We want our own six-axis welding robot arm for the small-frame customers: shops that weld frames and brackets, and use the same arm for handling between jobs. They're paying for bigger machines than they need. Plan on 500 a year. It stands on the floor and carries 10 kg, with the load's centre up to 100 mm in front of the tool face or 100 mm off to the side. Count on 300 N at the tool when it brakes hard. It should reach at least 1.4 m from the base's centreline to the wrist centre and swing ±150° at the base. I want 130°/s or better from the first three joints and 220°/s from the three wrist joints. It should come back to a taught point within ±0.1 mm.

It has to fit what customers already own. Tools bolt on by ISO 9409-1-40-4-M6. Our floor risers take four M16 bolts on a 326 mm square. The existing cabinet has six 220 V servo drives with 24 V brake outputs, and a fitter must be able to unplug the whole arm from it in one go. These are dusty indoor shops with spatter about, so IP50 overall and IP54 at the wrist. Nobody should lose the joint positions when the power is off. If the software fails at full speed, the arm must be stopped by something solid.

Keep it to 150 kg so the usual shop hoist can lift it. I'd like the bare arm, without the cabinet, to cost us no more than about €7,000 in parts and labour. How it's made and who supplies it is up to you.

## Design

**What the load asks of the joints**

1. **Load cases.** Stretched out, 10 kg sits 650 + 740 + 141 + 100 = 1,631 mm from the shoulder: 160 N m from the payload alone. With the arm's own weight, I estimate that axes 2 to 5 must hold 583, 210, 27 and 27 N m. A load 100 mm to the side asks 9.8 N m of axis 6. The 300 N is the payload at 3 g.

2. **Reach with a bent elbow.** The shoulder lies 192 mm forward of axis 1, the upper arm is 650 mm, and the forearm 740 mm with an 85 mm offset. That gives 192 + 650 + 745 = 1,587 mm. At 1.4 m and shoulder height the elbow is still bent by about 60°, so the arm works well clear of the straight position, where joint speeds run away.

3. **A plain chain, with no link or balancer.** A parallel link would move the elbow motor and reducer (3.9 + 6.3 kg) down to the shoulder. It would save 10.2 × 9.81 × 0.65 = 65 N m of 583, but add a link and its bearings. A balancer loses too, as the shoulder drive holds the load unaided. Both would add to the cost.

**Six drives**

4. **Cycloidal reducers on axes 1 to 3, strain wave units on 4 to 6.** The first three need torque and stiff bearings; the wrist needs low mass. Motor torque × ratio × efficiency gives:
   - Axis 1: no gravity load. The reducer limits it to 490 N m, 1,225 at peak. With an estimated 93 kg m² outstretched, the peak brings it to 163°/s in about 0.2 s.
   - Axis 2: 7.2 × 121 × 0.8 = 697 N m against 583; the reducer bears 784.
   - Axis 3: 3.2 × 105 × 0.8 = 269 N m against 210; the reducer bears 412.
   - Axis 4: rated at 39 N m against 27. Its bearing takes 580 N m where forearm and load at 3 g ask about 400.
   - Axis 5: (0.64 × 48/44 × 0.97 − 0.15) × 80 × 0.85 = 36 N m. That stands against 27. The reducer is the high-torque unit of its size, rated at 44 and 96 at peak. It costs more, but the plain one bears only 74 at peak, where braking at 3 g asks 81.
   - Axis 6: (0.32 − 0.1) × 80 × 0.85 = 15 N m, rated at 11 against 9.8.

   Axes 1 and 2 share one 1.5 kW motor type, which serves the price.

5. **Wrist motors in the wrist.** Motors behind the elbow would need nested shafts and bevel gears, whose backlash works against the ±0.1 mm. Motors 5 and 6 weigh 1.95 kg together and cost axis 3 about 12 N m. Of the strain wave units only the one on axis 4 is hollow, for the cables. Units 5 and 6 have solid or closed inputs, so no large seal drags on these small motors.

**Cables past a turning base**

6. **Motor 1 beside the axis.** A motor on the axis would force the cables into an outside loop round a ±165° swing. Instead it stands 117 mm to one side and drives the hollow reducer through 27 and 90 teeth, module 2. A fixed steel tube with a 44 mm bore carries the wires up the middle. The gears' 0.16 mm of backlash gives 0.16/90/32.54 × 1,587 = 0.087 mm at full reach, or ±0.04 mm. To allow so little, the hardened flanks are honed.

7. **One harness to the elbow, another to the wrist.** A 505 mm run of loose wires takes the twist of axis 1, each wire by itself. A conduit loop of 535 mm serves the shoulder. At axis 5 the leads of motor 6 lie in a coil round a drum, which winds and unwinds. One heavy-duty socket at the back of the base takes everything. Two lithium cells keep the encoders' turn counts.

**Stopping a runaway arm**

8. **Steel blocks with rubber pads on axes 1 to 3.** Outstretched at 163°/s, axis 1 brings ½ × 93 × 2.84² ≈ 375 J. I estimate 45 kN at its post, and up to 95 if nothing else gives. The post is part of the base, so the base is ductile iron; the post should bend at about 140 kN. Hardened dowels take the blow and the screws hold the blocks down.

**Links for 500 sets**

9. **Sand-cast A356, brought to T6.** Steel dies for six hollow links are hard to repay at this volume and price; patterns and cores are not. Iron links lose on mass: the upper arm alone, about 12 kg in aluminium, would gain some 20 kg at the same walls, and the limit of 150 kg leaves no room for that. The base's iron loads no motor.

10. **A one-sided upper arm.** The reducers' own bearings carry it. A forked arm would need a second bearing at each joint and would straddle the motors. Twelve M10 at 35 kN hold the shoulder by friction: 12 × 35 × 0.15 × 65 mm ≈ 4,100 N m against a 1,960 N m peak.

**How the pieces are made**

- Base and six links: sand cast with draft and machining stock, then machined on seats and faces.
- Hood, lids and wrist covers: moulded ABS with 3 mm walls. One mould serves both wrist covers.
- Flat covers, brackets and zero plates: laser-cut sheet, bent where needed.
- Gears: 42CrMo4, hobbed, induction hardened and honed. The pinion has a relief groove for the slotting tool.
- Tube, hubs, rings and tool flange: turned, with related seats in one chucking where they centre a bearing or gear.
- Stop blocks: C45 plate, milled. Pads: moulded NBR.
- Bought: motors with brakes and multi-turn encoders, reducers, belts, bearings, seals, plugs and glands.

**Order of assembly and service**

1. Build reducer 1, its centre gear and the cable tube into the turret. Add stops 1 and 2, then screw the reducer to the base from inside.
2. Fit motor 1, reducer 2, upper arm, motor 2 and stop 3.
3. Build the elbow with drives 3 and 4 and screw it to the arm.
4. Build the wrist in its fork with its own harness, screw the forearm tube to it from inside, then join the tube to the elbow's ring.
5. Fit the cable box, the arm's harness and the connector plate, then the covers.

Belt 4 is reached through a window in the elbow and motor 5 through the wrist covers. Gauge pins set zero on axes 1 to 3, notched plates on 4 to 6. Either cell can be changed alone.

**Check against the brief**

The model that follows can't be released yet. It lacks three things that have still to be worked out: a lighter base, solid stops on axes 4 to 6, and softer buffers on stops 1 and 3.

- 10 kg at 100 mm: met by calculation on every axis. Axis 6 is tightest, 11 against 9.8 N m.
- 300 N when braking: met by calculation on axes 2 to 6 and the forearm bearing. At 3 g, three times the loads above asks 1,749, 630, 81 and 81 N m of axes 2 to 5, against peaks of 1,960, 800, 98 and 96. Axis 6 is asked for 300 N × 0.1 m = 30 N m, against 33. Outstretched, axis 1 can brake at only 1,225/93 × 1.82 m = 24 m/s², so it never reaches 3 g there. The main bearing of axis 1 is tilted by at least the shoulder's 1,749 N m, which has still to be checked against its maker's limit. The bearings of axes 5 and 6 and the castings are to be tested.
- Reach: met, 1,587 mm. Swing: met, ±165°.
- Speed: met by gearing. Axes 1 to 3 do 163, 148 and 223°/s; axes 4 to 6 do 250, 270 and 337°/s. Axis 2 needs 148 × 121/6 = 2,985 rpm of 3,000, axis 6 needs 4,493 of 4,500.
- ±0.1 mm: to be tested. The gear pair of axis 1 alone can take ±0.04.
- Riser pattern: met. Tool face: met in its bolt circle, recess and pin hole. The 6 mm hole is reamed for a sliding fit and left open for the tool's own pin, as a fixed pin would keep a tool with a shallower hole from seating. The flange is turned down to 50 mm over the last 6.5 mm, for tools that centre on the outside. The counterbores of its eight screws reach 46 + 6 = 52 mm and notch this edge by about 11° each, which leaves some 275° of it; whether the rest centres a tool is to be tried.
- One plug: met in layout. The socket's 20-contact module may be double width and need a larger shell, so this is confirmed before ordering.
- Existing cabinet: met in voltage, as all six motors are for 220 V with 24 V brakes. You still have to tell us whether its drives read these encoders and give 7.5, 7.5, 4.5, 2.5, 1.5 and 1 A, and three times that at peak.
- Positions kept without power: provided for by the cells. How long they last isn't shown; it has to be worked out from their capacity and the encoders' standby current.
- IP50 and IP54: to be tested.
- Mass: missed by my estimate, 162 kg against 150. To be weighed. The base must be cast in A356 too, with a bolted-on steel post: its 33 kg of iron would become about 12, plus some 4 for the post. That makes 162 − 33 + 16 = 145 kg before the wrist gets its stops, so the changed arm must be weighed too. The post's joint has to be worked out for the blow.
- Solid stops: missed on axes 4 to 6, which have none; only their drives and brakes stop them, and an overrun would strain the leads. Each needs a solid stop, worked out for full speed; on axes 4 and 6 it cuts the travel to under ±180°. Missed on axes 1 and 3 too until the blow is softer, and to be crash tested on axes 1 to 3. At 70 kN I expect the worst dowel's hole in the turret to yield. At 95 kN that dowel would be overloaded and the block's finger would bend. The elbow's cast ears may yield at 31 to 40 kN and could crack at the top of that range. Pads, dowels and ears are inspected after any full-speed crash. Stops 1 and 3 must get longer, softer buffers that keep the blow below 70 kN at the turret and 31 kN at the elbow; their material and stroke have to be worked out. They take some travel, of which axis 1 has 15° to spare.
- Elbow conduit: bends to about 70 mm radius, a little tighter than I'd like; its life is to be tested.
- €7,000: not costed, so it stays open until suppliers' prices and labour hours are added up, before release. Sand castings, flat covers, a shared motor type, one wrist-cover mould and no balancer serve it.

design.py (build123d, millimetres) builds the pieces and their assembly, and ends with product, the parts list, where each made piece names the folder of its shop programs. Its other words: bodies: what moves as one, the first standing still; joins: how the copies of a body hold; joints: a tree, each at 0 in the pose drawn; couples: gears, screws, belts and cables; order: each copy with the way it comes from, and how far; show: about six seconds of the product at work; stands: false if it is held, hung or bolted down; mounted: what a wall, door or bench holds; yearly: how many are made in a year; spec: the ratings, loads, sizes and flows of such a product; drives: what moves each axis; tools: tool points with their payload; harnesses: wires and cables with their ends, holds and runs, cut to length. Part 1 of 4:

FILE: design.py
"""Six-axis industrial arm, 10 kg payload: cycloidal reducers on axes 1 to 3, strain wave units on axes 4 to 6."""
import math
from collections import defaultdict, namedtuple
from functools import cache

from build123d import *


# ---------------------------------------------------------------- kinds of machined feature
X, Y, Z = Vector(1, 0, 0), Vector(0, 1, 0), Vector(0, 0, 1)
Holes = namedtuple("Holes", "at out d depth pitch through head ream", defaults=(0, False, None, False))  # head: counterbore (d, height above at)
Seat = namedtuple("Seat", "at out steps island", defaults=(0,))  # a stepped bore: (diameter, depth below at), each step but a spot face with a lead-in
Flat = namedtuple("Flat", "at out w h r high island", defaults=(0,))  # a milled face; island: a spigot left standing on it
PITCH = {3: 0.5, 4: 0.7, 5: 0.8, 6: 1, 8: 1.25, 10: 1.5}
CLEARANCE = {3: 3.4, 4: 4.5, 5: 5.5, 6: 6.6, 8: 9, 10: 11, 16: 18}
CAP_HEAD = {3: (5.5, 2.5), 4: (7, 3), 5: (8.5, 4), 6: (10, 5), 8: (13, 6), 10: (16, 8)}  # ISO 4762: head, key
LEAD_IN, DRAFT, STOCK, SPOT_FACE = 0.5, 1.2, 3, 2
PLAY, PILOT_PLAY, CAST_PLAY = 0.04, 0.02, 0.12  # off a spigot; less where it centres a gear or a bearing, more where milled castings are joined
PRESS, SEAL_PRESS = 0.012, 0.2  # interference of a bearing's turning ring, whose other ring slides by as much, and of a lip seal's rubber case
WASHERS = {4: (4.3, 9, 0.8), 5: (5.3, 10, 1), 6: (6.4, 12, 1.6), 8: (8.4, 16, 1.6), 10: (10.5, 20, 2)}  # ISO 7089
DOWEL, SMALL_DOWEL, DOWEL_FIT = (10, 28), (5, 14), 0.02  # ISO 8734 and ISO 2338: tight by DOWEL_FIT in one piece, free by as much in the other
HARD_DOWEL = (10, 30)  # ISO 8734, in the stop of axis 1
ZERO_PIN = 8  # with axis 1, 2 or 3 at zero, a gauge pin passes a reamed hole of one link into one of the other


def facing(at, out):
    """The plane through at that looks along out."""
    return Plane(origin=at, x_dir=Y if abs(out.X) > 0.01 else X, z_dir=out)


def polar(r, angle):
    return r * math.cos(math.radians(angle)), r * math.sin(math.radians(angle))


def bolt_circle(at, out, d, count, start=0):
    return [facing(at, out).from_local_coords(polar(d / 2, start + 360 * k / count)) for k in range(count)]


def tapped(at, out, size, depth, through=False, pitch=None):
    return Holes([Vector(p) for p in at], out, size, depth, pitch or PITCH[size], through)


def clear(at, out, size, depth, head=None):
    return Holes([Vector(p) for p in at], out, CLEARANCE[size], depth, through=True, head=head)


def reamed(at, out, d, depth, through=False):
    return Holes([Vector(p) for p in at], out, d, depth, through=through, ream=True)


def belt_centres(teeth, small, large):
    free = (teeth - (small + large) / 2) * BELT_PITCH
    return (free + math.sqrt(free ** 2 - 2 * ((large - small) * BELT_PITCH / math.pi) ** 2)) / 4


# ---------------------------------------------------------------- axes and pose
SHOULDER_OUT, SHOULDER_UP, UPPER_ARM, ELBOW_UP, FOREARM, FLANGE_OUT = 192, 488, 650, 85, 740, 141
LEAN, DIP, FLANGE_TURN = 29.5, 27, -30  # upper arm back from upright, forearm below level, axis 6

# ---------------------------------------------------------------- bought drives
# Servo: flange face on z = 0, shaft up; stator, brake and length are measured down from it; sockets: (down, sideways, way out)
Servo = namedtuple("Servo", "frame pilot pcd screw flange shaft shaft_l key key_l stator brake length cap sockets")
SERVO_130 = Servo(130, 110, 145, 8, 13, 22, 55, 6, 25, 128, 168, 208, 88, ())
SERVO_80 = Servo(80, 70, 90, 6, 9, 19, 35, 6, 20, 112, 152, 178, 72, ((125, 14, "front"), (140, -14, "front")))
SERVO_60L = Servo(60, 50, 70, 5, 7.5, 14, 30, 5, 20, 76, 108, 130, 56, ((40, -11, "back"), (40, 11, "back")))
SERVO_60 = Servo(60, 50, 70, 5, 7.5, 14, 30, 5, 20, 58, 90, 112, 56, ((112, -16, "end"), (112, 4, "end")))  # its sockets face the far wrist cover
SERVO_40 = Servo(40, 30, 46, 3, 5, 8, 25, 3, 10, 58, 82, 98, 38, ((31, 0, "side"), (43, 0, "side")))
# The round sockets of the 130 frame: out from the axis, down, and their coupling threads and contacts, which differ so that no plug fits the other socket
Socket = namedtuple("Socket", "out down d pitch contacts contact_d")
POWER_SOCKET, ENCODER_SOCKET, SOCKET_L = Socket(72, 106, 24, 1.5, (1, 6), 2.4), Socket(50, 190, 27, 1, (1, 5, 11), 1), 12  # contacts: ring by ring
SOCKET_FLANGE, NAME_PLATE, CAP_PLATE = 28, (32, -94, -42), (19, 30)  # between a socket's screws; the rating plate, wide, from and to; the plate on the encoder cap
PLUG_D, PLUG_KNEE, PLUG_TAIL = 32, 58, 38

# Cycloidal reducer: the flange seats on z = 0, spigot below, carrier face at z = face
Cycloid = namedtuple("Cycloid", "od flange pcd count screw spigot depth body carrier face out_pcd out_count out_screw bore")
RV_1 = Cycloid(226, 50, 208, 16, 8, 190, 18, 0, 176, 69, 126, 9, 10, 54)
RV_2 = Cycloid(222, 20, 206, 16, 8, 190, 20, 186, 160, 50, 130, 12, 10, 44)
RV_3 = Cycloid(159, 18, 145, 16, 6, 130, 20, 128, 108, 48, 84, 9, 10, 38)
DRAIN_D, DRAIN_GAP = 7.8, 6  # the grease way through carrier 1, and the gap between screws that it lies in
DOWEL_GAP, CARRIER_DOWEL = 4, 19  # the gap of that carrier's dowel, and the depth of a carrier's dowel hole


def between_screws(unit, at, out, gap=0):
    """The place on a carrier's bolt circle half way between two screws."""
    return bolt_circle(at, out, unit.out_pcd, 1, (gap + 0.5) * 360 / unit.out_count)


CARRIER_1_DOWEL = reamed(between_screws(RV_1, (0, 0, RV_1.face), Z, DOWEL_GAP), Z, DOWEL[0] - DOWEL_FIT, CARRIER_DOWEL)

# Strain wave unit: the flange seats on z = 0, output face at z = face, input end at z = -tail.
# Only unit 4 is hollow; 5 has a solid input shaft and 6 takes the motor's shaft, so that no large seal drags at motor speed
Wave = namedtuple("Wave", "od flange pcd screw body depth face tail bore shaft out_d out_pcd out_count out_screw in_d in_pcd in_screw")
WAVE_4 = Wave(147, 11, 132, 5, 115, 32.5, 25, 39.5, 36, 44, 97, 72, 12, 5, 54, 45, 4)  # its bearing takes 580 N m; forearm and load at 3 g ask 400
WAVE_5 = Wave(95, 8, 84, 3, 74, 25.5, 19, 42, 0, 15, 62, 46, 8, 4, 10, 0, 0)
WAVE_6 = Wave(86, 9, 76, 4, 64, 28.5, 20, 38.5, 0, 18, 54, 46, 8, 3, SERVO_40.shaft, 0, 0)
WAVE_SCREWS, WAVE_PILOT = 12, 2
Keyed = namedtuple("Keyed", "shaft key key_l")
INPUT_5, INPUT_5_L, INPUT_5_KEY, HUB_5 = Keyed(WAVE_5.in_d, 3, 10), 15, 8.5, 23  # the shaft beyond its shoulder, the middle of its key, and the pulley's hub

MODULE, PINION_TEETH, GEAR_TEETH, BACKLASH = 2, 27, 90, 0.08  # off each gear: together they take 0.22 of radial error, and give +-0.04 at full reach
BELT_PITCH, BELT_W, BELT_LAND, BELT_BACK = 3, 6, 0.38, 0.8  # HTD 3M
GROOVE_W, GROOVE_DEEP, GROOVE_FLANK, GROOVE_TIP = 1.9, 1.25, 8, 0.3  # its pulley groove: root circle, depth, flank angle and tip radius
BELT_4, BELT_5 = (100, 34, 68), (145, 44, 48)  # teeth of belt, motor pulley and driven pulley
PULLEY_W, PULLEY_WEB, BELT_OUT = 7.5, 3, 24.25  # BELT_OUT: from the motor's flange to the middle of the belt
MOTOR_1_Y = -MODULE * (PINION_TEETH + GEAR_TEETH) / 2
MOTOR_4_Z, MOTOR_5_X = ELBOW_UP + belt_centres(*BELT_4), belt_centres(*BELT_5)
GEAR_BEARING, WRIST_BEARING, TUBE_SEAL, WRIST_SEAL = (60, 78, 10), (60, 78, 10), (50, 72, 8), (65, 80, 7)

CORD, GROOVE = 2, (2.7, 1.6)  # O-ring cord; its groove, wide and deep
SERVO_130_RING, SERVO_80_RING, PLATE_RING, WAY_RING, TUBE_RING = 114, 72, 126, 12, 56  # O-ring bores
SPIGOT_RINGS = {RV_1: 185, RV_2: 185, RV_3: 125}  # free bores of the O-rings that are stretched into the grooves of the reducers' spigots
CARRIER_RINGS = {RV_1: TUBE_RING, RV_2: 72, RV_3: 56}  # inside the bolt circles, so that screws and dowels stay dry
PLUG_RING = (10.2, 13.5, 1)  # DIN 7603
SCREW_PLUG = [(0, -8), (5, -8, -0.7), (5, 0), (7, 0), (7, 3, -LEAD_IN), (0, 3)]  # DIN 908 and 910, M10 x 1

Clip = namedtuple("Clip", "d screw end run arc")  # a P-clip: from the bundle to its screw and to its legs' end; the lining's straight and its arc
MAIN_CLIP, ARM_CLIP, WRIST_CLIP = Clip(18, 18, 25.5, 8, 295), Clip(21, 20, 27.5, 8.6, 298), Clip(6, 14, 21.5, 4, 272)
CLIP_W, CLIP_T, CLIP_LINER, CLIP_BEND, CLIP_HOLE, CLIP_WIDE, CLIP_LEGS = 15, 1, 1.8, 1.5, 6.4, 17.4, 2.2

# ---------------------------------------------------------------- base
FOOT, FOOT_PAD, FOOT_TOP, ANCHORS, DOWELS, SOLE, SOLE_T, BASE_TOP = 384, 74, 33, 326, 270, 13, 14, 180
BELL = [(0, SOLE + 1), (186, SOLE + 1), (186, 27.5), (170, 30, 30), (127, 96, 150), (121, BASE_TOP + STOCK, 14), (0, BASE_TOP + STOCK)]
DECK = 158  # underside of the top wall
BELL_ROOM = [(0, 0), (158, 0), (158, 28, 20), (117, 94, 150), (112, DECK, 12), (39, DECK), (39, BASE_TOP + 5), (0, BASE_TOP + 5)]
BOX_END, BOX_W, BOX_TOP, BOX_MOUTH = 251, 152, 148, (116, 106)
BOX_MID = (SOLE + BOX_TOP) / 2
BASE_CLIP_AT = Plane((104, 12, 56), Y, -Z).location  # on a boss under the deck
FLOOR_PLATE, FLOOR_T, FLOOR_RIM = 340, 1.21, 6
# The fixed stop of axis 1 is a wedge, whose flanks the pads meet flat and in full at POST_MET degrees: its inner end, step and outer end, and its two heights
POST_X, POST_TOP, POST_STEP, POST_MET = (151, 200, 224), 242, 232, 166
POST_ROOF = 124  # the box's roof is thickened under it
CORNERS = [(1, 1), (-1, 1), (-1, -1), (1, -1)]
TURRET_FOOT = 246
CARRIER_FOOT = TURRET_FOOT - RV_1.face
ZERO_1_X = 161
DOWEL_SLOT = (14, DOWEL[0] + PLAY, 4.5, 11)  # long, wide, corner, deep; it runs radially, so the spigot centres carrier 1 and the dowel only clocks it
DRAIN = between_screws(RV_1, (0, 0, CARRIER_FOOT), -Z, DRAIN_GAP)[0]
DRAIN_PLUG = Vector(DRAIN.X, 126, 168.5)  # below reducer 1: new grease from the turret pushes the old out here
BASE = dict(
    **{f"foot {k + 1}": Flat((i * (FOOT - FOOT_PAD) / 2, j * (FOOT - FOOT_PAD) / 2, 0), -Z, 96, 96, 26, STOCK) for k, (i, j) in enumerate(CORNERS)},
    top=Flat((0, 6, BASE_TOP), Z, 256, 256, 128, STOCK),
    carrier_seat=Seat((0, 0, BASE_TOP), Z, [(RV_1.carrier, BASE_TOP - CARRIER_FOOT), (84, 23)]),
    dowel_slot=Flat(between_screws(RV_1, (0, 0, CARRIER_FOOT - DOWEL_SLOT[3]), -Z, DOWEL_GAP)[0], Z, *DOWEL_SLOT),
    drain_way=Holes([DRAIN - Z * GROOVE[1]], Z, DRAIN_D, 8, head=(WAY_RING + 2 * CORD, GROOVE[1])),
    drain_face=Flat(DRAIN_PLUG + Z * 2, Y, 50, 26, 0, 5),
    drain_run=Holes([DRAIN_PLUG], Y, DRAIN_D, round(DRAIN_PLUG.Y - DRAIN.Y) + 10),
    drain=tapped([DRAIN_PLUG], Y, 10, 10, pitch=1),
    zero=reamed([(ZERO_1_X, 0, POST_TOP)], Z, ZERO_PIN, 14),
    screw_face=Seat((0, 0, DECK), -Z, [(150, 2)]),
    carrier_screws=clear(bolt_circle((0, 0, DECK + 2), -Z, RV_1.out_pcd, RV_1.out_count), -Z, 10, CARRIER_FOOT - DECK - 2),
    anchors=clear([(i * ANCHORS / 2, j * ANCHORS / 2, FOOT_TOP) for i, j in CORNERS], Z, 16, FOOT_TOP),  # for M16 floor bolts
    dowels=clear([(i * DOWELS / 2, j * DOWELS / 2, FOOT_TOP) for i, j in CORNERS], Z, 8, FOOT_TOP),
    clip=tapped([(BASE_CLIP_AT * Pos(MAIN_CLIP.screw, 0)).position], -Z, 6, 12),
    earth=tapped([((1 - FOOT) / 2, 0, SOLE + SOLE_T / 2)], -X, 6, 10),
    floor=tapped(bolt_circle((0, 0, SOLE), -Z, FLOOR_PLATE - 2 * FLOOR_RIM, 6), -Z, 4, 8),
    back=Flat((BOX_END, 0, BOX_MID), X, 176, 160, 26, 6),
    plate_screws=tapped([(BOX_END, y, BOX_MID + z) for y in (-66, 66) for z in (-50, 0, 50)], X, 5, 10))

# Connector plate: x across, y up, z outward; the cells and their board are on its inner face
PANEL, PANEL_T, HAN_UP, HAN_CUT, HAN_HOLES = (146, 131), 4.76, 24, (86, 35), (103, 32)  # heavy-duty size 16B
CELL_D, CELL_L, CELL_PLAY, CELLS_AT, CLAMP_T, CLAMP_W, CLAMP_SPAN, CLAMP_HOLES = 14.5, 50.5, 0.5, (-28, -22), 0.91, 24, 56, 47
CLAMP_H, CLAMP_TAB, CELL_PAD = 16.5, 8, (26, 19, 3)  # a tongue at each end shuts the cells in; the foam is squeezed by a third
BOARD, BOARD_T, BOARD_AT, BOARD_HOLES, BOARD_HOLE, SPACER = (52, 50), 1.6, (28.5, -24), (44, 42), 3.2, 6
PANEL_CUTS = dict(
    screws=clear([(p.Y, p.Z - BOX_MID, PANEL_T) for p in BASE["plate_screws"].at], Z, 5, PANEL_T),
    socket=tapped([(i * HAN_HOLES[0] / 2, HAN_UP + j * HAN_HOLES[1] / 2, PANEL_T) for i, j in CORNERS], Z, 4, PANEL_T, True),
    earth=tapped([(-40, 47, 0)], -Z, 4, PANEL_T, True),  # on a spot left bare of paint
    clamp=tapped([(CELLS_AT[0] + i * CLAMP_HOLES / 2, CELLS_AT[1], 0) for i in (-1, 1)], -Z, 3, PANEL_T, True),
    board=tapped([(BOARD_AT[0] + i * BOARD_HOLES[0] / 2, BOARD_AT[1] + j * BOARD_HOLES[1] / 2, 0) for i, j in CORNERS], -Z, 3, PANEL_T, True))

# ---------------------------------------------------------------- stops
PAD_SEAT, PAD_SLEEVE, PAD_SQUEEZE = 3, 6, 0.5  # button heads clamp steel sleeves and stand 6 high: the rest of a pad is its stroke
BIG_PAD, SHOULDER_PAD, SMALL_PAD = (40, 28, 16, 14), (28, 28, 13, 20), (26, 22, 12, 14)  # long, wide, between the screws, thick
RANGE_2, RANGE_3, OVERRUN = (-95, 70), (-85, 75), 2  # a pad is met OVERRUN degrees past each end of the range
STOP_DOWEL, STOP_1_DOWEL = DOWEL[1] / 2 + 0.5, 18  # the dowels take the blow, the screws only hold a block down


def pad_threads(r, half, z, pad, lean=0):
    """Two threads in each end of an arc-shaped block; lean: by how much its ends are turned from the radius."""
    return {name: tapped([Vector(*polar(r, hand * half), z) + polar(i * pad[2] / 2, hand * (half + lean)) for i in (-1, 1)], Vector(*polar(1, hand * (half + lean + 90))), 4, 9)
            for name, hand in (("pads", -1), ("far_pads", 1))}


def moved_to(place, holes, z=0):
    return [(place * Pos(p.X, p.Y, z)).position for p in holes.at]


STOP_1_H, STOP_1_W, STOP_1_END, STOP_1_PAD = 38, 28, 196, (-175, 19)
STOP_1_FOOT, STOP_1_R = (115, 141, 118, 194), 124  # radii and angles of its foot
STOP_1 = dict(
    screws=clear([(*polar(STOP_1_R, a), 0) for a in (134, 152, 162, 172, 188)], -Z, 8, STOP_1_H),
    dowels=reamed([(*polar(STOP_1_R, a), STOP_1_H) for a in (124, 143, 180)], Z, HARD_DOWEL[0] + DOWEL_FIT, HARD_DOWEL[1] + 1 - STOP_1_DOWEL),
    pads=tapped([(STOP_1_PAD[0] + i * BIG_PAD[2] / 2, -STOP_1_W / 2, STOP_1_PAD[1]) for i in (-1, 1)], -Y, 4, 9),
    far_pads=tapped([(STOP_1_PAD[0] + i * BIG_PAD[2] / 2, STOP_1_W / 2, STOP_1_PAD[1]) for i in (-1, 1)], Y, 4, 9))
STOP_2_R, STOP_2_W, STOP_2_H, STOP_2_HALF, STOP_2_LEAN, STOP_2_ANGLE = 144, 36, 36, 24, 23, 257
STOP_2 = dict(
    screws=clear([(*polar(STOP_2_R, a), STOP_2_H - 11) for a in (-8, 0, 8)], Z, 10, STOP_2_H - 11, (17, 11)),
    dowels=reamed([(*polar(STOP_2_R + 2, a), 0) for a in (-14.5, 14.5)], -Z, DOWEL[0] + DOWEL_FIT, STOP_DOWEL),
    **pad_threads(STOP_2_R, STOP_2_HALF, 20, SHOULDER_PAD, STOP_2_LEAN))
STOP_3_R, STOP_3_W, STOP_3_H, STOP_3_HALF, STOP_3_ANGLE, STOP_3_SCREWS = 119, 30, 24, 28, 21, (-12, 2)
STOP_3_DOWELS, STOP_3_PLAY = (-19, -5), 0.2  # two keep the block from turning; the play takes up the scatter of the arm's jig
STOP_3 = dict(
    screws=clear([(*polar(STOP_3_R, a), 15) for a in STOP_3_SCREWS], Z, 8, 15, (14, 9)),
    dowels=Holes([Vector(*polar(STOP_3_R, a)) for a in STOP_3_DOWELS], -Z, DOWEL[0] + STOP_3_PLAY, STOP_DOWEL),
    **pad_threads(STOP_3_R, STOP_3_HALF, STOP_3_H / 2, SMALL_PAD))
ZERO_PLATE, ZERO_T, ZERO_HOLES = (24, 10), 1.9, 15

# ---------------------------------------------------------------- turret and axis 1
DRUM = [(0, TURRET_FOOT - 7), (143, TURRET_FOOT - 7), (143, 258, 5), (131, 261, 5), (129, 316, 18), (0, 328)]
LUG_X, LUG_Z, LUG_SIZE, LUG_OUT = 65, 262, (27, 29), 165
TABLE_W, TABLE_TOP, TABLE_UNDER, TABLE_NEAR, TABLE_FAR = 136, 366, 326, 183, 62
TABLE_SIDE = [(TABLE_W / 2 - 2.5, -TABLE_NEAR, 13), (TABLE_W / 2 + 1.5, 0, 0), (TABLE_W / 2, TABLE_FAR, 0)]
BULGE = [(0, 262), (40, 264, 20), (40, TABLE_UNDER + 8), (0, TABLE_UNDER + 8)]
CHEEK_NEAR, CHEEK_FAR, MOTOR_2_Y, PLATE_D, PLATE_T, RV_2_Y = -24, 38, -26, 180, 6, 22
CHEEK = [(0, CHEEK_NEAR), (99, CHEEK_NEAR, 4), (101, -15, 2), (121, -13, 12), (121, 0), (120, CHEEK_FAR + STOCK), (0, CHEEK_FAR + STOCK)]
PLATE_Y, PLATE_PILOT = MOTOR_2_Y + PLATE_T, (120, 6)  # the plate's spigot sits in a bore that is cut with the seat of reducer 2
NECK = [(-296, 450), (-270, 394, 90), (-200, 340, 150), (-150, 314, 60), (-110, 306), (-44, 306), (-60, 420, 200), (-78, 515)]
HAUNCH = [(-100, 306), (-30, 306), (-30, 362), (-52, 364, 18), (-59, 420, 200), (-73, 490), (-84, 490), (-80, 410, 60), (-88, 322, 20), (-108, 314)]  # the neck's back edge
HAUNCH_FLARE = [(-11, 490), (-20, 400, 90), (-46, 368, 16), (-62, 364), (-62, 300), (60, 300), (60, 364), (36, 367, 18), (34, 490)]  # y, z: it spreads into the table
APRON = [(-301, 446, 3), (-278, 392, 110), (-204, 337, 160), (-152, 311, 60), (-84, 301), (-84, 317), (-148, 327, 50), (-196, 351, 150), (-266, 403, 100), (-285, 446, 3)]
APRON_EDGE = [(-8, 452), (-72, 416, 40), (-82, 290), (-120, 290), (-120, 452)]  # y, z
TAIL_LUG, TAIL_LUG_Y = (-73, 532, 42, 18), 26
GEAR_Z, GEAR_W, GEAR_BORE, GEAR_PCD, GEAR_ROOF, GEAR_WEB = 279, 14, 64, 80, 299, 8
SEAL_Z, GREASE_R, GEAR_COLLAR, END_FLOAT = 316, 77, 104, 0.3
DATUM_BORE = (66, 33)  # bored through with the seats of axis 1; the pilot of motor 1 is placed from it
SHOULDER = Vector(-SHOULDER_OUT, 0, SHOULDER_UP)
STOP_2_AT = Pos(SHOULDER + Y * CHEEK_FAR) * Rot(0, -STOP_2_ANGLE, 0) * Rot(-90, 0, 0)
STOP_2_BOSS = [(-258, 394), (-284, 360, 8), (-236, 328, 150), (-140, 327, 8), (-140, 394)]
ZERO_2 = Vector(TAIL_LUG[0] + 10, 0, TAIL_LUG[1]) - SHOULDER
TURRET = dict(
    foot=Flat((0, 0, TURRET_FOOT), -Z, 300, 300, 150, 8),
    reducer_1=Seat((0, 0, TURRET_FOOT), -Z, [(RV_1.spigot, 26)]),
    bearing=Seat((0, 0, GEAR_ROOF), -Z, [(GEAR_BEARING[1] + PRESS, GEAR_BEARING[2] + END_FLOAT), (TUBE_SEAL[1], SEAL_Z + TUBE_SEAL[2] - GEAR_ROOF), DATUM_BORE]),
    reducer_1_screws=tapped([p for p in bolt_circle((0, 0, TURRET_FOOT), -Z, RV_1.pcd, RV_1.count) if p.Y > 1 - RV_1.pcd / 2], -Z, 8, 17),  # none under the pinion
    stop_1=tapped(moved_to(Location(), STOP_1["screws"], TURRET_FOOT), -Z, 8, 17.5),
    stop_1_dowels=reamed(moved_to(Location(), STOP_1["dowels"], TURRET_FOOT), -Z, HARD_DOWEL[0] - DOWEL_FIT, STOP_1_DOWEL),
    stop_1_drifts=clear([(*polar(136, a), TURRET_FOOT) for a in (166, 178)], -Z, 4, 16),  # a drift through these knocks the block off its dowels
    zero_1=reamed([(ZERO_1_X, 0, TURRET_FOOT + 1)], -Z, ZERO_PIN, 12, True),
    motor_pad=Flat((0, MOTOR_1_Y - 4, TABLE_TOP), Z, 180, 144, 1, 6),
    bracket_pad=Flat((35, 10, TABLE_TOP), Z, 106, 130, 10, 6),
    motor_1=Seat((0, MOTOR_1_Y, TABLE_TOP), Z, [(SERVO_130.pilot, 8)]),
    motor_1_screws=tapped(bolt_circle((0, MOTOR_1_Y, TABLE_TOP), Z, SERVO_130.pcd, 4, 45), Z, 8, 18),
    bracket=tapped([(x, 51, TABLE_TOP) for x in (10, 44)], Z, 6, 12),
    plate=Seat(SHOULDER + Y * CHEEK_NEAR, -Y, [(PLATE_D, PLATE_Y - CHEEK_NEAR)], GEAR_COLLAR),
    plate_ring=Seat(SHOULDER + Y * PLATE_Y, -Y, [(PLATE_RING + 2 * CORD, GROOVE[1])], GEAR_COLLAR),
    motor_2_screws=tapped(bolt_circle(SHOULDER + Y * PLATE_Y, -Y, SERVO_130.pcd, 4, 45), -Y, 8, 16.5),  # blind, as grease lies behind
    grease_way=clear([SHOULDER + Y * (PLATE_Y + GROOVE[1]) + Z * GREASE_R], -Y, 10, 21, (WAY_RING + 2 * CORD, GROOVE[1])),
    grease=Holes([Vector(0, MOTOR_1_Y - 39, 308)], -Y, 10, 10, 1, True, (16, 2)),
    vent=Holes([Vector(83, 30, 317.5)], Z, 10, 12, 1, True, (16, 4)),
    cheek=Flat(SHOULDER + Y * CHEEK_FAR, Y, 250, 250, 125, STOCK),
    stop_face=Flat(SHOULDER + Vector(-26, CHEEK_FAR, -125), Y, 176, 88, 10, STOCK),
    reducer_2=Seat(SHOULDER + Y * CHEEK_FAR, Y, [(RV_2.od + 2, CHEEK_FAR - RV_2_Y), (RV_2.spigot, CHEEK_FAR - 1.5), (PLATE_PILOT[0], CHEEK_FAR - PLATE_Y)]),
    reducer_2_screws=tapped(bolt_circle(SHOULDER + Y * RV_2_Y, Y, RV_2.pcd, RV_2.count), Y, 8, 17),
    stop_2=tapped(moved_to(STOP_2_AT, STOP_2["screws"]), Y, 10, 23),
    stop_2_dowels=reamed(moved_to(STOP_2_AT, STOP_2["dowels"]), Y, DOWEL[0] - DOWEL_FIT, STOP_DOWEL),
    stop_2_drift=clear([(STOP_2_AT * Pos(*polar(STOP_2_R + 10, 4))).position], Y, 4, CHEEK_FAR + 4),
    zero_2=reamed([SHOULDER + ZERO_2 + Y * TAIL_LUG_Y], Y, ZERO_PIN, TAIL_LUG_Y + 3, True))

# Cable bracket on the turret: with its cover it is a shut box over the cable well, which only jacketed cables and the conduit leave
BRACKET_T, BRACKET_X, BRACKET_Y, BRACKET_H = 2.28, (-11.8, 66), (-45, 34, 152), (140, 44)  # inside the wings; their front, the back wall and the far flange; box and flange
BRACKET_FOOT, BRACKET_RELIEF, BRACKET_NOTCH = 50, (2.5, 7), 1.5  # the foot's width, and the slots beside it; room for the cover's bends
CABLE_COVER_T, CABLE_COVER_LIP, CABLE_COVER_EDGE = 1.21, 20, (7, 136)  # the edge that laps one wing, wide and high
DUST_PLUG = (88, 18, 10)  # across, bore, thick
CLIP_UP, LOOP_CLIP_X, LOOP_CLIP_TILT = (88, 29), 6, 45
Gland = namedtuple("Gland", "d thread_l flats high bore nut")  # M d x 1.5; bore: closed on its cable or conduit
POWER_GLAND, ENCODER_GLAND, CONDUIT_GLAND, GLAND_NUT = Gland(16, 8, 19, 23, 8.8, 22), Gland(12, 8, 15, 21, 4.6, 18), Gland(25, 9, 30, 22, 22, 32), 5

# ---------------------------------------------------------------- upper arm: origin on axis 2, z toward axis 3
ARM_NEAR, ARM_MID, ARM_FAR, ARM_WALL, ARM_EDGE, COVER_Y, COVER_T = 82, 111, 139, 9, 22, 143, 1.9
ARM_SIDE, ARM_ENDS = [(84, 140, 300), (66, 380, 1200), (67, 570, 50)], (116, 84)
HUB_2_Y, HUB_3_Y, RV_3_Y, HUB_WALL = 44, 57, 30, 15
HUB_2 = [(0, HUB_2_Y - STOCK), (119, HUB_2_Y - STOCK), (121, ARM_MID), (120, 140, 22), (95, 140), (94, COVER_Y + STOCK), (0, COVER_Y + STOCK)]
HUB_3 = [(0, HUB_3_Y - STOCK), (87, HUB_3_Y - STOCK), (88.5, ARM_MID), (87.5, 140, 12), (72, 140), (71, COVER_Y + STOCK), (0, COVER_Y + STOCK)]
ARM_MOUTHS, ARM_COVERS, COVER_RIM = (156, 110), (186, 140), 7
RIM_FEED = [(85, 132), (97, 126, 12), (111, 108), (111, 132)]  # the shoulder's wall is padded inside to feed the cover's rim
# The ears that meet the stop of axis 2, flank on face: angle and outline. The range sets their places and the pads'
EAR_Y, EAR_FLANK = HUB_2_Y + 1, round(polar(STOP_2_R, STOP_2_LEAN)[1]) - SHOULDER_PAD[3] + 1
ARM_EARS = [(STOP_2_ANGLE - STOP_2_HALF - STOP_2_LEAN + RANGE_2[0] - OVERRUN, [(100, EAR_FLANK), (100, -14), (116, -14), (156, EAR_FLANK, 5)]),
            (STOP_2_ANGLE + STOP_2_HALF + STOP_2_LEAN + RANGE_2[1] + OVERRUN, [(100, -EAR_FLANK), (150, -EAR_FLANK, 3), (150, 20, 10), (100, 44)])]
EAR_HOLE = Plane.XZ.from_local_coords(polar(132, ARM_EARS[0][0] + 10))
ZERO_3, ZERO_3_LUG = Vector(-102, 0, -26), [(-66, -46), (-113, -38, 9), (-116, -18, 9), (-78, 2)]  # a lug on each link
CLIP_Y, CLIP_PLACES, GATE_PAD = 150, (176, 298, 420), -121.5
CARRIER_2_Y, CARRIER_3_Y, STOP_3_Y = RV_2_Y + RV_2.face, RV_3_Y + RV_3.face, 80
ARM_SEAT_PLAY = 0.1  # the gantry holds 0.05: its seats only guide the carriers in, which dowels and screws fix
STOP_3_AT = Pos(0, STOP_3_Y, UPPER_ARM) * Rot(90, 0, 0) * Rot(0, 0, STOP_3_ANGLE - 90)
STOP_3_PAD = [(-30, 513, 8), (58, 513, 8), (58, 590), (-30, 590)]
ARM = dict(
    hub_2=Flat((0, HUB_2_Y, 0), -Y, 244, 244, 122, STOCK),
    carrier_2=Seat((0, HUB_2_Y, 0), -Y, [(RV_2.od + 3, 9), (RV_2.body + 5, 24), (RV_2.carrier + ARM_SEAT_PLAY, CARRIER_2_Y - HUB_2_Y)]),
    dowel_2=reamed(between_screws(RV_2, (0, CARRIER_2_Y, 0), Y), -Y, DOWEL[0] - DOWEL_FIT, 11),
    top_ear=tapped([EAR_HOLE + Y * EAR_Y], -Y, 8, 14),
    zero_2=reamed([ZERO_2 + Y * EAR_Y], -Y, ZERO_PIN, 14),
    hub_3=Flat((0, HUB_3_Y, UPPER_ARM), -Y, 184, 184, 92, STOCK),
    carrier_3=Seat((0, HUB_3_Y, UPPER_ARM), -Y, [(RV_3.body + 6, 17), (RV_3.carrier + ARM_SEAT_PLAY, CARRIER_3_Y - HUB_3_Y)]),
    dowel_3=reamed(between_screws(RV_3, (0, CARRIER_3_Y, UPPER_ARM), Y), -Y, DOWEL[0] - DOWEL_FIT, 11),
    zero_3=reamed([ZERO_3 + Vector(0, STOP_3_Y, UPPER_ARM)], -Y, ZERO_PIN, ARM_MID + 4 - STOP_3_Y, True),
    stop_screws=tapped(moved_to(STOP_3_AT, STOP_3["screws"]), -Y, 8, 17),
    stop_dowel=reamed(moved_to(STOP_3_AT, STOP_3["dowels"]), -Y, DOWEL[0] - DOWEL_FIT, STOP_DOWEL),
    grease_2=tapped([(0, CARRIER_2_Y + HUB_WALL, 0)], Y, 10, HUB_WALL + STOCK, True, 1),  # its plug seals on the milled floor
    grease_3=tapped([(0, CARRIER_3_Y + HUB_WALL, UPPER_ARM)], Y, 10, HUB_WALL + STOCK, True, 1),
    gate=Flat((0, ARM_MID, GATE_PAD), -Z, 50, 30, 1, STOCK),
    rim_2=Flat((0, COVER_Y, 0), Y, 200, 200, 100, STOCK),
    rim_3=Flat((0, COVER_Y, UPPER_ARM), Y, 154, 154, 77, STOCK),
    floor_2=Seat((0, CARRIER_2_Y + HUB_WALL + 2, 0), Y, [(152, 2)]),
    floor_3=Seat((0, CARRIER_3_Y + HUB_WALL + 2, UPPER_ARM), Y, [(106, 2)]),
    screws_2=clear(bolt_circle((0, CARRIER_2_Y + HUB_WALL, 0), Y, RV_2.out_pcd, RV_2.out_count), Y, RV_2.out_screw, HUB_WALL),  # 35 kN each, on washers: they hold 4100 N m
    screws_3=clear(bolt_circle((0, CARRIER_3_Y + HUB_WALL, UPPER_ARM), Y, RV_3.out_pcd, RV_3.out_count), Y, RV_3.out_screw, HUB_WALL),  # they hold 1980 N m
    cover_2=tapped(bolt_circle((0, COVER_Y, 0), Y, ARM_COVERS[0] - 2 * COVER_RIM, 6), Y, 4, 7.5),
    cover_3=tapped(bolt_circle((0, COVER_Y, UPPER_ARM), Y, ARM_COVERS[1] - 2 * COVER_RIM, 6), Y, 4, 7.5),
    **{f"clip pad {k + 1}": Flat((8, CLIP_Y, z), Y, 64, 40, 10, STOCK) for k, z in enumerate(CLIP_PLACES)},
    clips=tapped([(ARM_CLIP.screw, CLIP_Y, z) for z in CLIP_PLACES], Y, 6, 12))

# ---------------------------------------------------------------- elbow housing: origin on axis 3, the forearm toward -x
BARREL_R, BARREL_FAR, NOSE, NOSE_R, HOOD_Y, MOTOR_3_Y, ELBOW_WALL = 97, 54, (-126, 100), 30, -105, -18, 12
WAVE_4_X, HUB_4 = -191, 27  # HUB_4: how far the driven pulley's hub carries the belt back
SNOUT = [(0, WAVE_4_X - 6), (78, WAVE_4_X - 6), (79, -122, 50), (54, -72), (0, -72)]
CHEST_FRONT, CHEST_BACK, CHEST_TOP, CHEST_HALF = -158, 26, 209, 53
CHEST_STEPS, CHEST_FLARE = ((42, -170), (32, -181)), 30  # radius and face of the stepped boss, which widens toward axis 4
WAIST = 6  # degrees by which the hood's flanks are drawn in
GUSSET, GUSSET_Y = [(-152, 70), (-152, 4, 12), (-66, -60), (-60, 70)], -74  # the box between snout and barrel
CHEST_RIBS, RIB_HALF, RIB_TOP = (-96, -30), 47, 218
RIB = [(17, 190, 0), (7, RIB_TOP, 3)]
TAIL = [(40, -42), (150, -42, 14), (150, 50), (40, 50)]
TAIL_TOP, TAIL_LID, TAIL_LID_AT, TAIL_LUGS = 46, (58, 100), (119, -48), ((162, 24), (178, -18))
CHEST_LID, CHEST_LID_Z, LID_H = (104, 102), 156.5, 17
CHEST_LID_SCREWS = [(i * 47.5, j * 28, 90 - 90 * i) for i, j in CORNERS]  # x, y and the way that its notch opens
TAIL_LID_SCREWS = [(0, j * 45, 90 * j) for j in (-1, 1)]
HOOD_SCREWS = [(*polar(88, a), a) for a in (48, 245, 325)]
HOOD_H, HOOD_FACET, SHELL, HOOD_FLOOR, LID_FLOOR, OVAL_FLOOR = 110, (36, 17), 3, 4, 4, 7.5  # HOOD_FACET: how far it slopes in over the motor and at the nose
HOOD_COVE = SHELL / 2  # inside, where the screw notches meet the wall
HOOD_ROWS = [(0, 0), (16, 0), (32, 0), (46, 0), (58, 0), (67, 0), (75, 0.05), (82, 0.2), (91, 0.46), (100, 0.72), (HOOD_H, 1)]  # height, and share of the facet
ELBOW_EAR, ELBOW_EAR_Y = [(80, SMALL_PAD[3] - 1.5, 0), (131, SMALL_PAD[3] - 1.5, 2), (124, 21, 3), (92, 53, 0), (70, 53, 0)], 76  # two meet the stop's pads, flank on face
ELBOW_EAR_RELIEF = [(0, 49), (91, 49), (93, 80), (0, 80)]  # the ears stand on the barrel's end and pass the upper arm's hub
ELBOW_EARS = [(STOP_3_ANGLE - 90 + hand * (STOP_3_HALF + OVERRUN) - end, hand) for end, hand in zip(RANGE_3, (1, -1))]
TENSIONER, TENSIONER_T, TENSIONER_SLOTS, SLOT_TRAVEL = (62, 82), 4.76, (14, 35.5), 2
MOTOR_4_X = WAVE_4_X + WAVE_4.tail + HUB_4 + PULLEY_WEB - PULLEY_W / 2 + BELT_OUT

# Motor 4 rides on an angle that slides on the chest's far wall, clamped from outside; belt 4 is hooked on and tried through a window beside it
SLIDE_W, SLIDE_T, SLIDE_FOOT, SLIDE_Y, SLIDE_TRAVEL = 62, 8, (48, 10), 41, (-6, 2)
SLIDE_SCREWS, SLIDE_WAY = [(back, up) for back in (12, 38) for up in (-8, 16)], (-17, 23)
BELT_PAD_Y, BELT_WINDOW, BELT_COVER, BELT_COVER_HOLES = 55, (36, 42), (48, 62), (28, 52)
BELT_COVER_AT = facing((MOTOR_4_X - BELT_OUT, BELT_PAD_Y, 165), Y).location
OUTLET_3 = Vector(0, 4.5, 4 - BARREL_R)  # the old grease of axis 3 leaves under the barrel
GLAND_AT, ELBOW_TIE = Vector(-8, CHEST_HALF - 1, 116), Vector(-95, 0, ELBOW_UP - 1)
HOOD_AT = facing((0, HOOD_Y, 0), -Y).location
CHEST_LID_AT = facing((CHEST_BACK, 0, CHEST_LID_Z), X).location
TAIL_LID_ON = Pos(*TAIL_LID_AT, TAIL_TOP)


def under(place, screws):
    return [(place * Pos(x, y)).position for x, y, _ in screws]


ELBOW = dict(
    rim=Flat((-30, HOOD_Y, 15), -Y, 280, 250, 40, STOCK),
    motor_3=Seat((0, MOTOR_3_Y - 2, 0), -Y, [(116, 2)], SERVO_80.pilot - 0.4),
    pilot_3=Seat((0, 1, 0), Y, [(SERVO_80.pilot, 22)]),
    motor_3_screws=tapped(bolt_circle((0, MOTOR_3_Y, 0), -Y, SERVO_80.pcd, 4, 45), -Y, 6, 13),  # blind, as grease lies behind
    outlet_way=Holes([OUTLET_3], -Z, DRAIN_D, 38),
    outlet=Holes([OUTLET_3], -Z, 10, 10, 1, head=(16, 4)),
    hood=tapped(under(HOOD_AT, HOOD_SCREWS), -Y, 4, 9),
    zero_face=Flat((-178, -76, ELBOW_UP), -Y, 13, 46, 6, 4),
    zero=tapped([(-178, -76, ELBOW_UP + i * ZERO_HOLES / 2) for i in (-1, 1)], -Y, 3, 6),
    reducer_3=Seat((0, BARREL_FAR, 0), Y, [(RV_3.od + 2, BARREL_FAR - RV_3_Y), (RV_3.spigot, BARREL_FAR - RV_3_Y + 22)]),
    reducer_3_screws=tapped(bolt_circle((0, RV_3_Y, 0), Y, RV_3.pcd, RV_3.count), Y, 6, 14),
    zero_3=reamed([ZERO_3 + Y * BARREL_FAR], Y, ZERO_PIN, 14),
    gland_face=Flat(GLAND_AT, Y, 36, 36, 18, 2),
    gland=tapped([GLAND_AT], Y, 25, 9, True, 1.5),
    front=Flat((WAVE_4_X, 0, ELBOW_UP), -X, 166, 166, 83, 6),
    reducer_4=Seat((WAVE_4_X, 0, ELBOW_UP), -X, [(WAVE_4.body, 19)]),
    reducer_4_screws=tapped(bolt_circle((WAVE_4_X, 0, ELBOW_UP), -X, WAVE_4.pcd, WAVE_SCREWS), -X, WAVE_4.screw, 11),
    plug=Holes([Vector(CHEST_STEPS[1][1] + 2, 0, 173)], -X, 10, 12, 1, True, (16, 3)),  # a spy hole on the dry belt room
    back=Flat((CHEST_BACK, 0, 164.5), X, 140, 120, 10, 6),
    slide_face=Flat((MOTOR_4_X + 31, SLIDE_Y, MOTOR_4_Z), -Y, 64, 76, 0, STOCK),
    belt_pad=Flat((MOTOR_4_X - 1, BELT_PAD_Y, 167), Y, 112, 70, 10, 8),
    window=Flat(BELT_COVER_AT.position - Y * 18, Y, *BELT_WINDOW, 10, 18),
    belt_cover=tapped([(BELT_COVER_AT * Pos(i * BELT_COVER_HOLES[0] / 2, j * BELT_COVER_HOLES[1] / 2)).position for i, j in CORNERS], Y, 4, 7.5),
    **{f"slot {k}": Flat((MOTOR_4_X + back, SLIDE_Y - STOCK, MOTOR_4_Z + up + sum(SLIDE_TRAVEL) / 2), Y, 5.6, 5.6 + SLIDE_TRAVEL[1] - SLIDE_TRAVEL[0], 2.6, BELT_PAD_Y - SLIDE_Y + STOCK)
       for k, (back, up) in enumerate(SLIDE_SCREWS, 1)},
    chest_lid=tapped(under(CHEST_LID_AT, CHEST_LID_SCREWS), X, 4, 9),
    tail=Flat((TAIL_LID_AT[0] + 6, TAIL_LID_AT[1], TAIL_TOP), Z, 72, 126, 10, 5),
    tail_lid=tapped(under(TAIL_LID_ON, TAIL_LID_SCREWS), Z, 4, 9),
    mounts=tapped([(x, j * (RIB_HALF - 7), RIB_TOP - 1) for x in CHEST_RIBS for j in (-1, 1)], Z, 5, 9))

# ---------------------------------------------------------------- forearm ring and tube: z forward along axis 4
RING_D, RING_L, RING_WEB, RING_SPIGOT, RING_PCD, SLEEVE_D, SLEEVE_PCD = 156, 22, 10, 110, 130, 34, 46
RING_X = WAVE_4_X - WAVE_4.face
NECK_X, NECK_R, NECK_SEAM = 244, 47, 0.3  # the fork's end, from axis 5
NECK_SPIGOT, NECK_BORE, NECK_PCD, NECK_FLANGE, NECK_FACE = 80, 40, 52, 10, 63  # the spigot bottoms in the fork; its screws are driven down the inside of the tube
TUBE_L = FOREARM + RING_X - RING_L - NECK_X
TUBE = [(0, -8), (78, -8), (78, 24, 36), (50, 60, 60), (38, TUBE_L - 14, 4), (NECK_R, TUBE_L - 11, 3), (NECK_R, TUBE_L + 8), (0, TUBE_L + 8)]
NECK_SEAT = TUBE_L + STOCK - NECK_FLANGE
TUBE_ROOM = [(0, -10), (47, -10), (47, 36, 30), (41, 66, 60), (32, NECK_SEAT - 8), (32, NECK_SEAT - 2.5, 2), (NECK_BORE / 2, NECK_SEAT - 2.5), (NECK_BORE / 2, TUBE_L + 10), (0, TUBE_L + 10)]
NECK_DOWEL, SMALL_DOWEL_HOLE = 33.5, SMALL_DOWEL[1] / 2 + 0.5
FOREARM_TUBE = dict(
    root_end=Flat((0, 0, -STOCK), -Z, 170, 170, 85, 5),
    root=Flat((0, 0, 0), -Z, 170, 170, 85, 5, RING_SPIGOT - CAST_PLAY),
    tip_end=Flat((0, 0, TUBE_L + STOCK), Z, 110, 110, 55, 4),
    tip=Flat((0, 0, TUBE_L), Z, 116, 116, 58, 4, NECK_SPIGOT - CAST_PLAY),
    root_screws=clear(bolt_circle((0, 0, 24), Z, RING_PCD, 6, 30), Z, 6, 24, (13, 26)),
    root_dowel=reamed([(RING_PCD / 2, 0, 0)], -Z, SMALL_DOWEL[0] + DOWEL_FIT, SMALL_DOWEL_HOLE),
    tip_screws=clear(bolt_circle((0, 0, TUBE_L + STOCK), Z, NECK_PCD, 8, 22.5), Z, 5, NECK_FLANGE + 3),
    tip_dowel=reamed([(NECK_DOWEL, 0, TUBE_L + STOCK)], Z, SMALL_DOWEL[0] + DOWEL_FIT, SMALL_DOWEL_HOLE))

# ---------------------------------------------------------------- fork: origin on axis 5, x back along the forearm
OVAL, OVAL_H, FORK_HALF, FORK_GAP, FORK_RIM, FORK_WEB = (68, 61), 19, 78, 46, 10, (92, 54)
GASKET_T, COLLAR_H, COLLAR_D = 1.5, 1, 6.6  # the cover stands on collars round its screws, which sets the gasket's squeeze
OVAL_SCREWS = [(x + polar(r - 5.5, a)[0], polar(r - 5.5, a)[1], a) for x, r, turns in ((0, OVAL[0], (90, 180, 270)), (MOTOR_5_X, OVAL[1], (-90, 0, 90))) for a in turns]
OVAL_AT = [facing((0, s * FORK_HALF, 0), Y * s).location for s in (-1, 1)]
WAVE_5_FACE, HUB_Y, HUB_T, HUB_PCD = -32, 56, 5, 93
HUB_WAY = 82  # bearing and seal go in through it; the hub has no pilot: its bearing centres it on reducer 5 before it is screwed tight
WAVE_5_Y = WAVE_5_FACE - WAVE_5.face
MOTOR_5_Y = WAVE_5_Y - WAVE_5.tail + INPUT_5_L - PULLEY_W / 2 + BELT_OUT
CUP_Y, CUP_T, CUP_D, CUP_FLANGE, CUP_PCD, CUP_FLOOR = -57, 4, 100, 115, 108, 7.5  # the cup that carries reducer 5 into the wrist body
CUP_SEAT = CUP_Y - WAVE_5_Y - WAVE_5.flange
TIE_AT = Vector(225, 7, 0)

TIE_BRIDGE = [(-14, -44), (-14, -5, 3), (14, -5, 3), (14, -44), (7, -44), (7, -12, 2), (-7, -12, 2), (-7, -44)]
WRIST_CLIP_AT = facing((84, 74, -19), Y).location * Rot(0, 0, -90)  # on a boss in the cable pocket
WRIST_BOSS = (WRIST_CLIP_AT * Pos(9, 0)).position
FORK_PAD_TOP, ZERO_5_R, MOUNT_SEAT = 57, 72, (10, 1.5)  # MOUNT_SEAT: the spot face under the pad's screw, across and deep
FORK_PAD = [(150, -14, 5), (196, -14, 5), (196, 50), (166, 50), (166, 20, 4), (150, 20, 5)]
FORK = dict(
    near_rim=Flat((72, -FORK_HALF, 0), -Y, 296, 152, 60, 5),
    cup=Seat((0, CUP_Y - 2, 0), -Y, [(CUP_FLANGE, 2), (CUP_D, 14)]),
    cup_screws=tapped(bolt_circle((0, CUP_Y, 0), -Y, CUP_PCD, WAVE_SCREWS, 15), -Y, 3, 11, True),
    motor_5=Flat((MOTOR_5_X - 1, MOTOR_5_Y, 0), -Y, 66, 85, 10, 2),
    window=Flat((MOTOR_5_X + 4, -FORK_GAP - 1, 0), -Y, 78, SERVO_60.frame + 1.5, 6, 13),
    motor_5_screws=tapped([(MOTOR_5_X + i * TENSIONER_SLOTS[0], MOTOR_5_Y, j * TENSIONER_SLOTS[1]) for i, j in CORNERS], -Y, 4, 10, True),
    near_cover=tapped(under(OVAL_AT[0], OVAL_SCREWS), -Y, 4, 9),
    far_rim=Flat((72, FORK_HALF, 0), Y, 296, 152, 60, 5),
    hub=Seat((0, HUB_Y + 2, 0), Y, [(HUB_PCD + 14, 2), (HUB_WAY, 13)]),
    hub_screws=tapped(bolt_circle((0, HUB_Y, 0), Y, HUB_PCD, 6, 30), Y, 4, 10, True),
    clip_pad=Flat(WRIST_BOSS, Y, 24, 36, 10, STOCK),
    clip=tapped([(WRIST_CLIP_AT * Pos(WRIST_CLIP.screw, 0)).position], Y, 6, 12),
    far_cover=tapped(under(OVAL_AT[1], OVAL_SCREWS), Y, 4, 9),
    neck=Flat((NECK_X - NECK_SEAM, 0, 0), X, 112, 112, 56, 5),
    pilot=Seat((NECK_X - NECK_SEAM, 0, 0), X, [(NECK_SPIGOT, STOCK - NECK_SEAM)]),
    neck_screws=tapped(bolt_circle((NECK_X - STOCK, 0, 0), X, NECK_PCD, 8, 22.5), X, 5, 11),
    neck_dowel=reamed([(NECK_X - STOCK, NECK_DOWEL, 0)], X, SMALL_DOWEL[0] - DOWEL_FIT, SMALL_DOWEL_HOLE),
    zero_face=Flat((-ZERO_5_R, -54, 0), -X, 20, 40, 6, 2),
    zero=tapped([(-ZERO_5_R, -54, i * ZERO_HOLES / 2) for i in (-1, 1)], -X, 3, 6),
    mount=Holes([Vector(184, 22, FORK_PAD_TOP - MOUNT_SEAT[1])], Z, 5, 8, PITCH[5], head=MOUNT_SEAT))

# ---------------------------------------------------------------- wrist body: origin on axis 5, the flange toward -z
WRIST_R, WRIST_HALF, WRIST_FOOT, WRIST_WALL, WRIST_ROOM = 68, 44, -75, 7, (-23, 24)
WRIST_EDGE = 8
WRIST_PLATE, WRIST_PLATE_T, WRIST_SPIGOT, TOWER, MOTOR_6_Z = (108, 88), 15, 72, 43, -42
TOWER_R, TOWER_WAY = 6, 47.5  # the tower's corners, and the cored way that it passes
WAVE_6_Z, CAP_6_Z, BEARING_Y = WRIST_FOOT - WRIST_PLATE_T, -58, 26.5

# A finger reaches from the wrist body out through the support hub and carries a drum. The leads of motor 6 are tied to the drum
# and lie round it in a loose coil, which axis 5 only winds and unwinds
FINGER_T, FINGER_W, FINGER_X, FINGER_Y, FINGER_H = 1.9, 10, 8, 21, 71
FINGER_FOOT, FINGER_SCREWS = (27, 36.5, 16), [(33, -4.5), (33, 4.5)]
COIL_D, COIL_BORE, COIL_FOOT, COIL_RIM, COIL_PLAY = 32, 26, 42, (44, 8), 0.4
COIL_TIE, COIL_GAP = (52, 49), (64, 190, 54)  # angle and height of the tie; from, to and height of the gap that the leads come out by
FINGER_TAP = tapped([(FINGER_X + FINGER_T, 0, FINGER_H - COIL_RIM[1] / 2)], X, 3, FINGER_T, True)
COIL_SCREW = clear([FINGER_TAP.at[0] + X * 4], X, 3, 10, (6, 10))
PLATE_SCREWS = [(i * 45, j * 34) for i, j in CORNERS]
WRIST = dict(
    output=Seat((0, -WRIST_HALF, 0), -Y, [(109, WRIST_HALF + WAVE_5_FACE - WAVE_PILOT), (WAVE_5.out_d, WRIST_HALF + WAVE_5_FACE), (30, 21)]),
    bearing=Seat((0, WRIST_HALF, 0), Y, [(WRIST_SEAL[1], WRIST_SEAL[2]), (WRIST_BEARING[1] - PRESS, WRIST_HALF - BEARING_Y), (75, WRIST_HALF - FINGER_Y)]),
    finger=tapped([(x, FINGER_Y, z) for x, z in FINGER_SCREWS], Y, 3, 7.5),
    screw_face=Seat((0, WRIST_ROOM[0], 0), Y, [(56, 2)]),
    output_screws=clear(bolt_circle((0, WAVE_5_FACE, 0), -Y, WAVE_5.out_pcd, WAVE_5.out_count, 22.5), -Y, 4, WRIST_WALL),
    zero=Holes([Vector(0, -WRIST_HALF, -ZERO_5_R)], -Y, 2, 1),  # the dot that meets the zero plate's notch
    foot=Flat((0, 0, WRIST_FOOT), -Z, 130, 110, 26, 4),
    pilot=Seat((0, 0, WRIST_FOOT), -Z, [(WRIST_SPIGOT, CAP_6_Z + 0.5 - WRIST_FOOT)]),
    plate_screws=tapped([(*p, WRIST_FOOT) for p in PLATE_SCREWS], -Z, 5, 12))
PLATE_6 = dict(
    shoulder=Flat((0, 0, WRIST_FOOT), Z, 140, 120, 10, MOTOR_6_Z - WRIST_FOOT, WRIST_SPIGOT - CAST_PLAY),
    reducer_6=Seat((0, 0, WAVE_6_Z), -Z, [(WAVE_6.body, WAVE_6.depth + 0.5), (36, MOTOR_6_Z - 5 - WAVE_6_Z), (SERVO_40.pilot, MOTOR_6_Z + 1 - WAVE_6_Z)]),
    reducer_6_screws=tapped(bolt_circle((0, 0, WAVE_6_Z), -Z, WAVE_6.pcd, WAVE_SCREWS), -Z, 4, 8),
    screws=clear([(*p, WAVE_6_Z + 5) for p in PLATE_SCREWS], -Z, 5, WRIST_PLATE_T - 5, (9.5, 5)),
    zero=tapped([(i * ZERO_HOLES / 2, WRIST_PLATE[1] / 2, WAVE_6_Z + ZERO_PLATE[1] / 2) for i in (-1, 1)], Y, 3, 5),
    motor_6_screws=tapped(bolt_circle((0, 0, MOTOR_6_Z), Z, SERVO_40.pcd, 4, 45), Z, 3, 8))

# ---------------------------------------------------------------- turned pieces: (radius, z, minus a chamfer)
C, TOOL_FACE = -LEAD_IN, FLANGE_OUT + WAVE_6_Z - WAVE_6.face
TUBE_PCD, TUBE_FLANGE, PINION_BORE, PINION_W, PINION_END = 68, 4, 38, 18, 34
PINION_RELIEF = (29, 5)  # a groove at the bore's floor, for the slotting tool and the grinding wheel to run out
TUBE_TOP, TUBE_NOSE = 155, (46.4, 5)  # the nose, across its end and long, is the lead-in to DIN 3760 for the lip seal
CABLE_TUBE = [(22, -TUBE_FLANGE, -1.5), (39, -TUBE_FLANGE, C), (39, 0), ((RV_1.bore - PLAY) / 2, 0), ((RV_1.bore - PLAY) / 2, 6, C), (TUBE_SEAL[0] / 2, 6),
              (TUBE_SEAL[0] / 2, TUBE_TOP - TUBE_NOSE[1]), (TUBE_NOSE[0] / 2, TUBE_TOP), (22, TUBE_TOP, C)]
MOTOR_PLATE = [(SERVO_130.pilot / 2, -PLATE_PILOT[1], C), ((PLATE_PILOT[0] - PILOT_PLAY) / 2, -PLATE_PILOT[1], -1), ((PLATE_PILOT[0] - PILOT_PLAY) / 2, 0),
               (PLATE_D / 2 - 0.2, 0, C), (PLATE_D / 2 - 0.2, PLATE_T, C), (SERVO_130.pilot / 2, PLATE_T, C)]
GEAR_TIP, PINION_TIP = MODULE * (GEAR_TEETH + 2) / 2, MODULE * (PINION_TEETH + 2) / 2
GEAR_BLANK = [(GEAR_BORE / 2, 0, C), (GEAR_TIP, 0), (GEAR_TIP, GEAR_W), (80, GEAR_W, C), (78, GEAR_WEB), (GEAR_BORE / 2, GEAR_WEB, C)]
PINION_BLANK = [(SERVO_130.shaft / 2, -PINION_BORE, C), (19, -PINION_BORE, -1), (19, PINION_END - PINION_W), (PINION_TIP, PINION_END - PINION_W), (PINION_TIP, PINION_END),
                (5.5, PINION_END), (5.5, 18), (3.3, 18), (3.3, 0), (SERVO_130.shaft / 2, 0)]
RING = [(WAVE_4.od / 2 + 1, 1.5 - WAVE_4.face, C), (RING_D / 2, 1.5 - WAVE_4.face, -1), (RING_D / 2, RING_L, -1), (RING_SPIGOT / 2, RING_L, C), (RING_SPIGOT / 2, RING_WEB), (SLEEVE_D / 2, RING_WEB, C),
        (SLEEVE_D / 2, 2), (26, 2), (26, 0), (WAVE_4.out_d / 2, 0), (WAVE_4.out_d / 2, -WAVE_PILOT, C), (WAVE_4.od / 2 + 1, -WAVE_PILOT, -3)]
SLEEVE = [(15, -98, C), (SLEEVE_D / 2 - 0.05, -98, C), (SLEEVE_D / 2 - 0.05, RING_WEB), (27, RING_WEB), (27, RING_WEB + 4, C), (15, RING_WEB + 4, -1.5)]
HUB_SEAT, HUB_SHOULDER = WRIST_BEARING[0] - PRESS, BEARING_Y + WRIST_BEARING[2] + END_FLOAT - HUB_Y  # this bearing floats: reducer 5 locates the wrist
SUPPORT_HUB = [(24, BEARING_Y - HUB_Y, -1.5), (HUB_SEAT / 2, BEARING_Y - HUB_Y, C), (HUB_SEAT / 2, HUB_SHOULDER),
               (WRIST_SEAL[0] / 2, HUB_SHOULDER, -1), (WRIST_SEAL[0] / 2, 0), (HUB_PCD / 2 + 6, 0), (HUB_PCD / 2 + 6, HUB_T, C), (24, HUB_T, -2)]
REDUCER_CUP = [(WAVE_5.body / 2, CUP_SEAT - CUP_FLOOR, C), ((CUP_D - PILOT_PLAY) / 2, CUP_SEAT - CUP_FLOOR, C), ((CUP_D - PILOT_PLAY) / 2, 0), (CUP_FLANGE / 2 - 0.5, 0), (CUP_FLANGE / 2 - 0.5, CUP_T, -0.3),
               (WAVE_5.od / 2 + 0.25, CUP_T, C), (WAVE_5.od / 2 + 0.25, CUP_SEAT), (WAVE_5.body / 2, CUP_SEAT, C)]
TOOL_FLANGE = [(0, 2.5), (14, 2.5), (14, 0), (WAVE_6.out_d / 2, 0), (WAVE_6.out_d / 2, -WAVE_PILOT, C), (33, -WAVE_PILOT), (33, -6, C), (43, -6, C), (43, 2),
               (41, TOOL_FACE - 6.5, -1), (25, TOOL_FACE - 6.5), (25, TOOL_FACE, C), (12.5, TOOL_FACE, C), (12.5, TOOL_FACE - 6), (0, TOOL_FACE - 6)]  # tool face to ISO 9409-1-40-4-M6
CABLE_TUBE_CUTS = dict(screws=clear(bolt_circle((0, 0, -TUBE_FLANGE), -Z, TUBE_PCD, 4), -Z, 4, TUBE_FLANGE))
MOTOR_PLATE_CUTS = dict(screws=clear(bolt_circle((0, 0, PLATE_T), Z, SERVO_130.pcd, 4, 45), Z, 8, PLATE_T), grease=tapped([(0, GREASE_R, PLATE_T)], Z, 10, PLATE_T, True, 1))
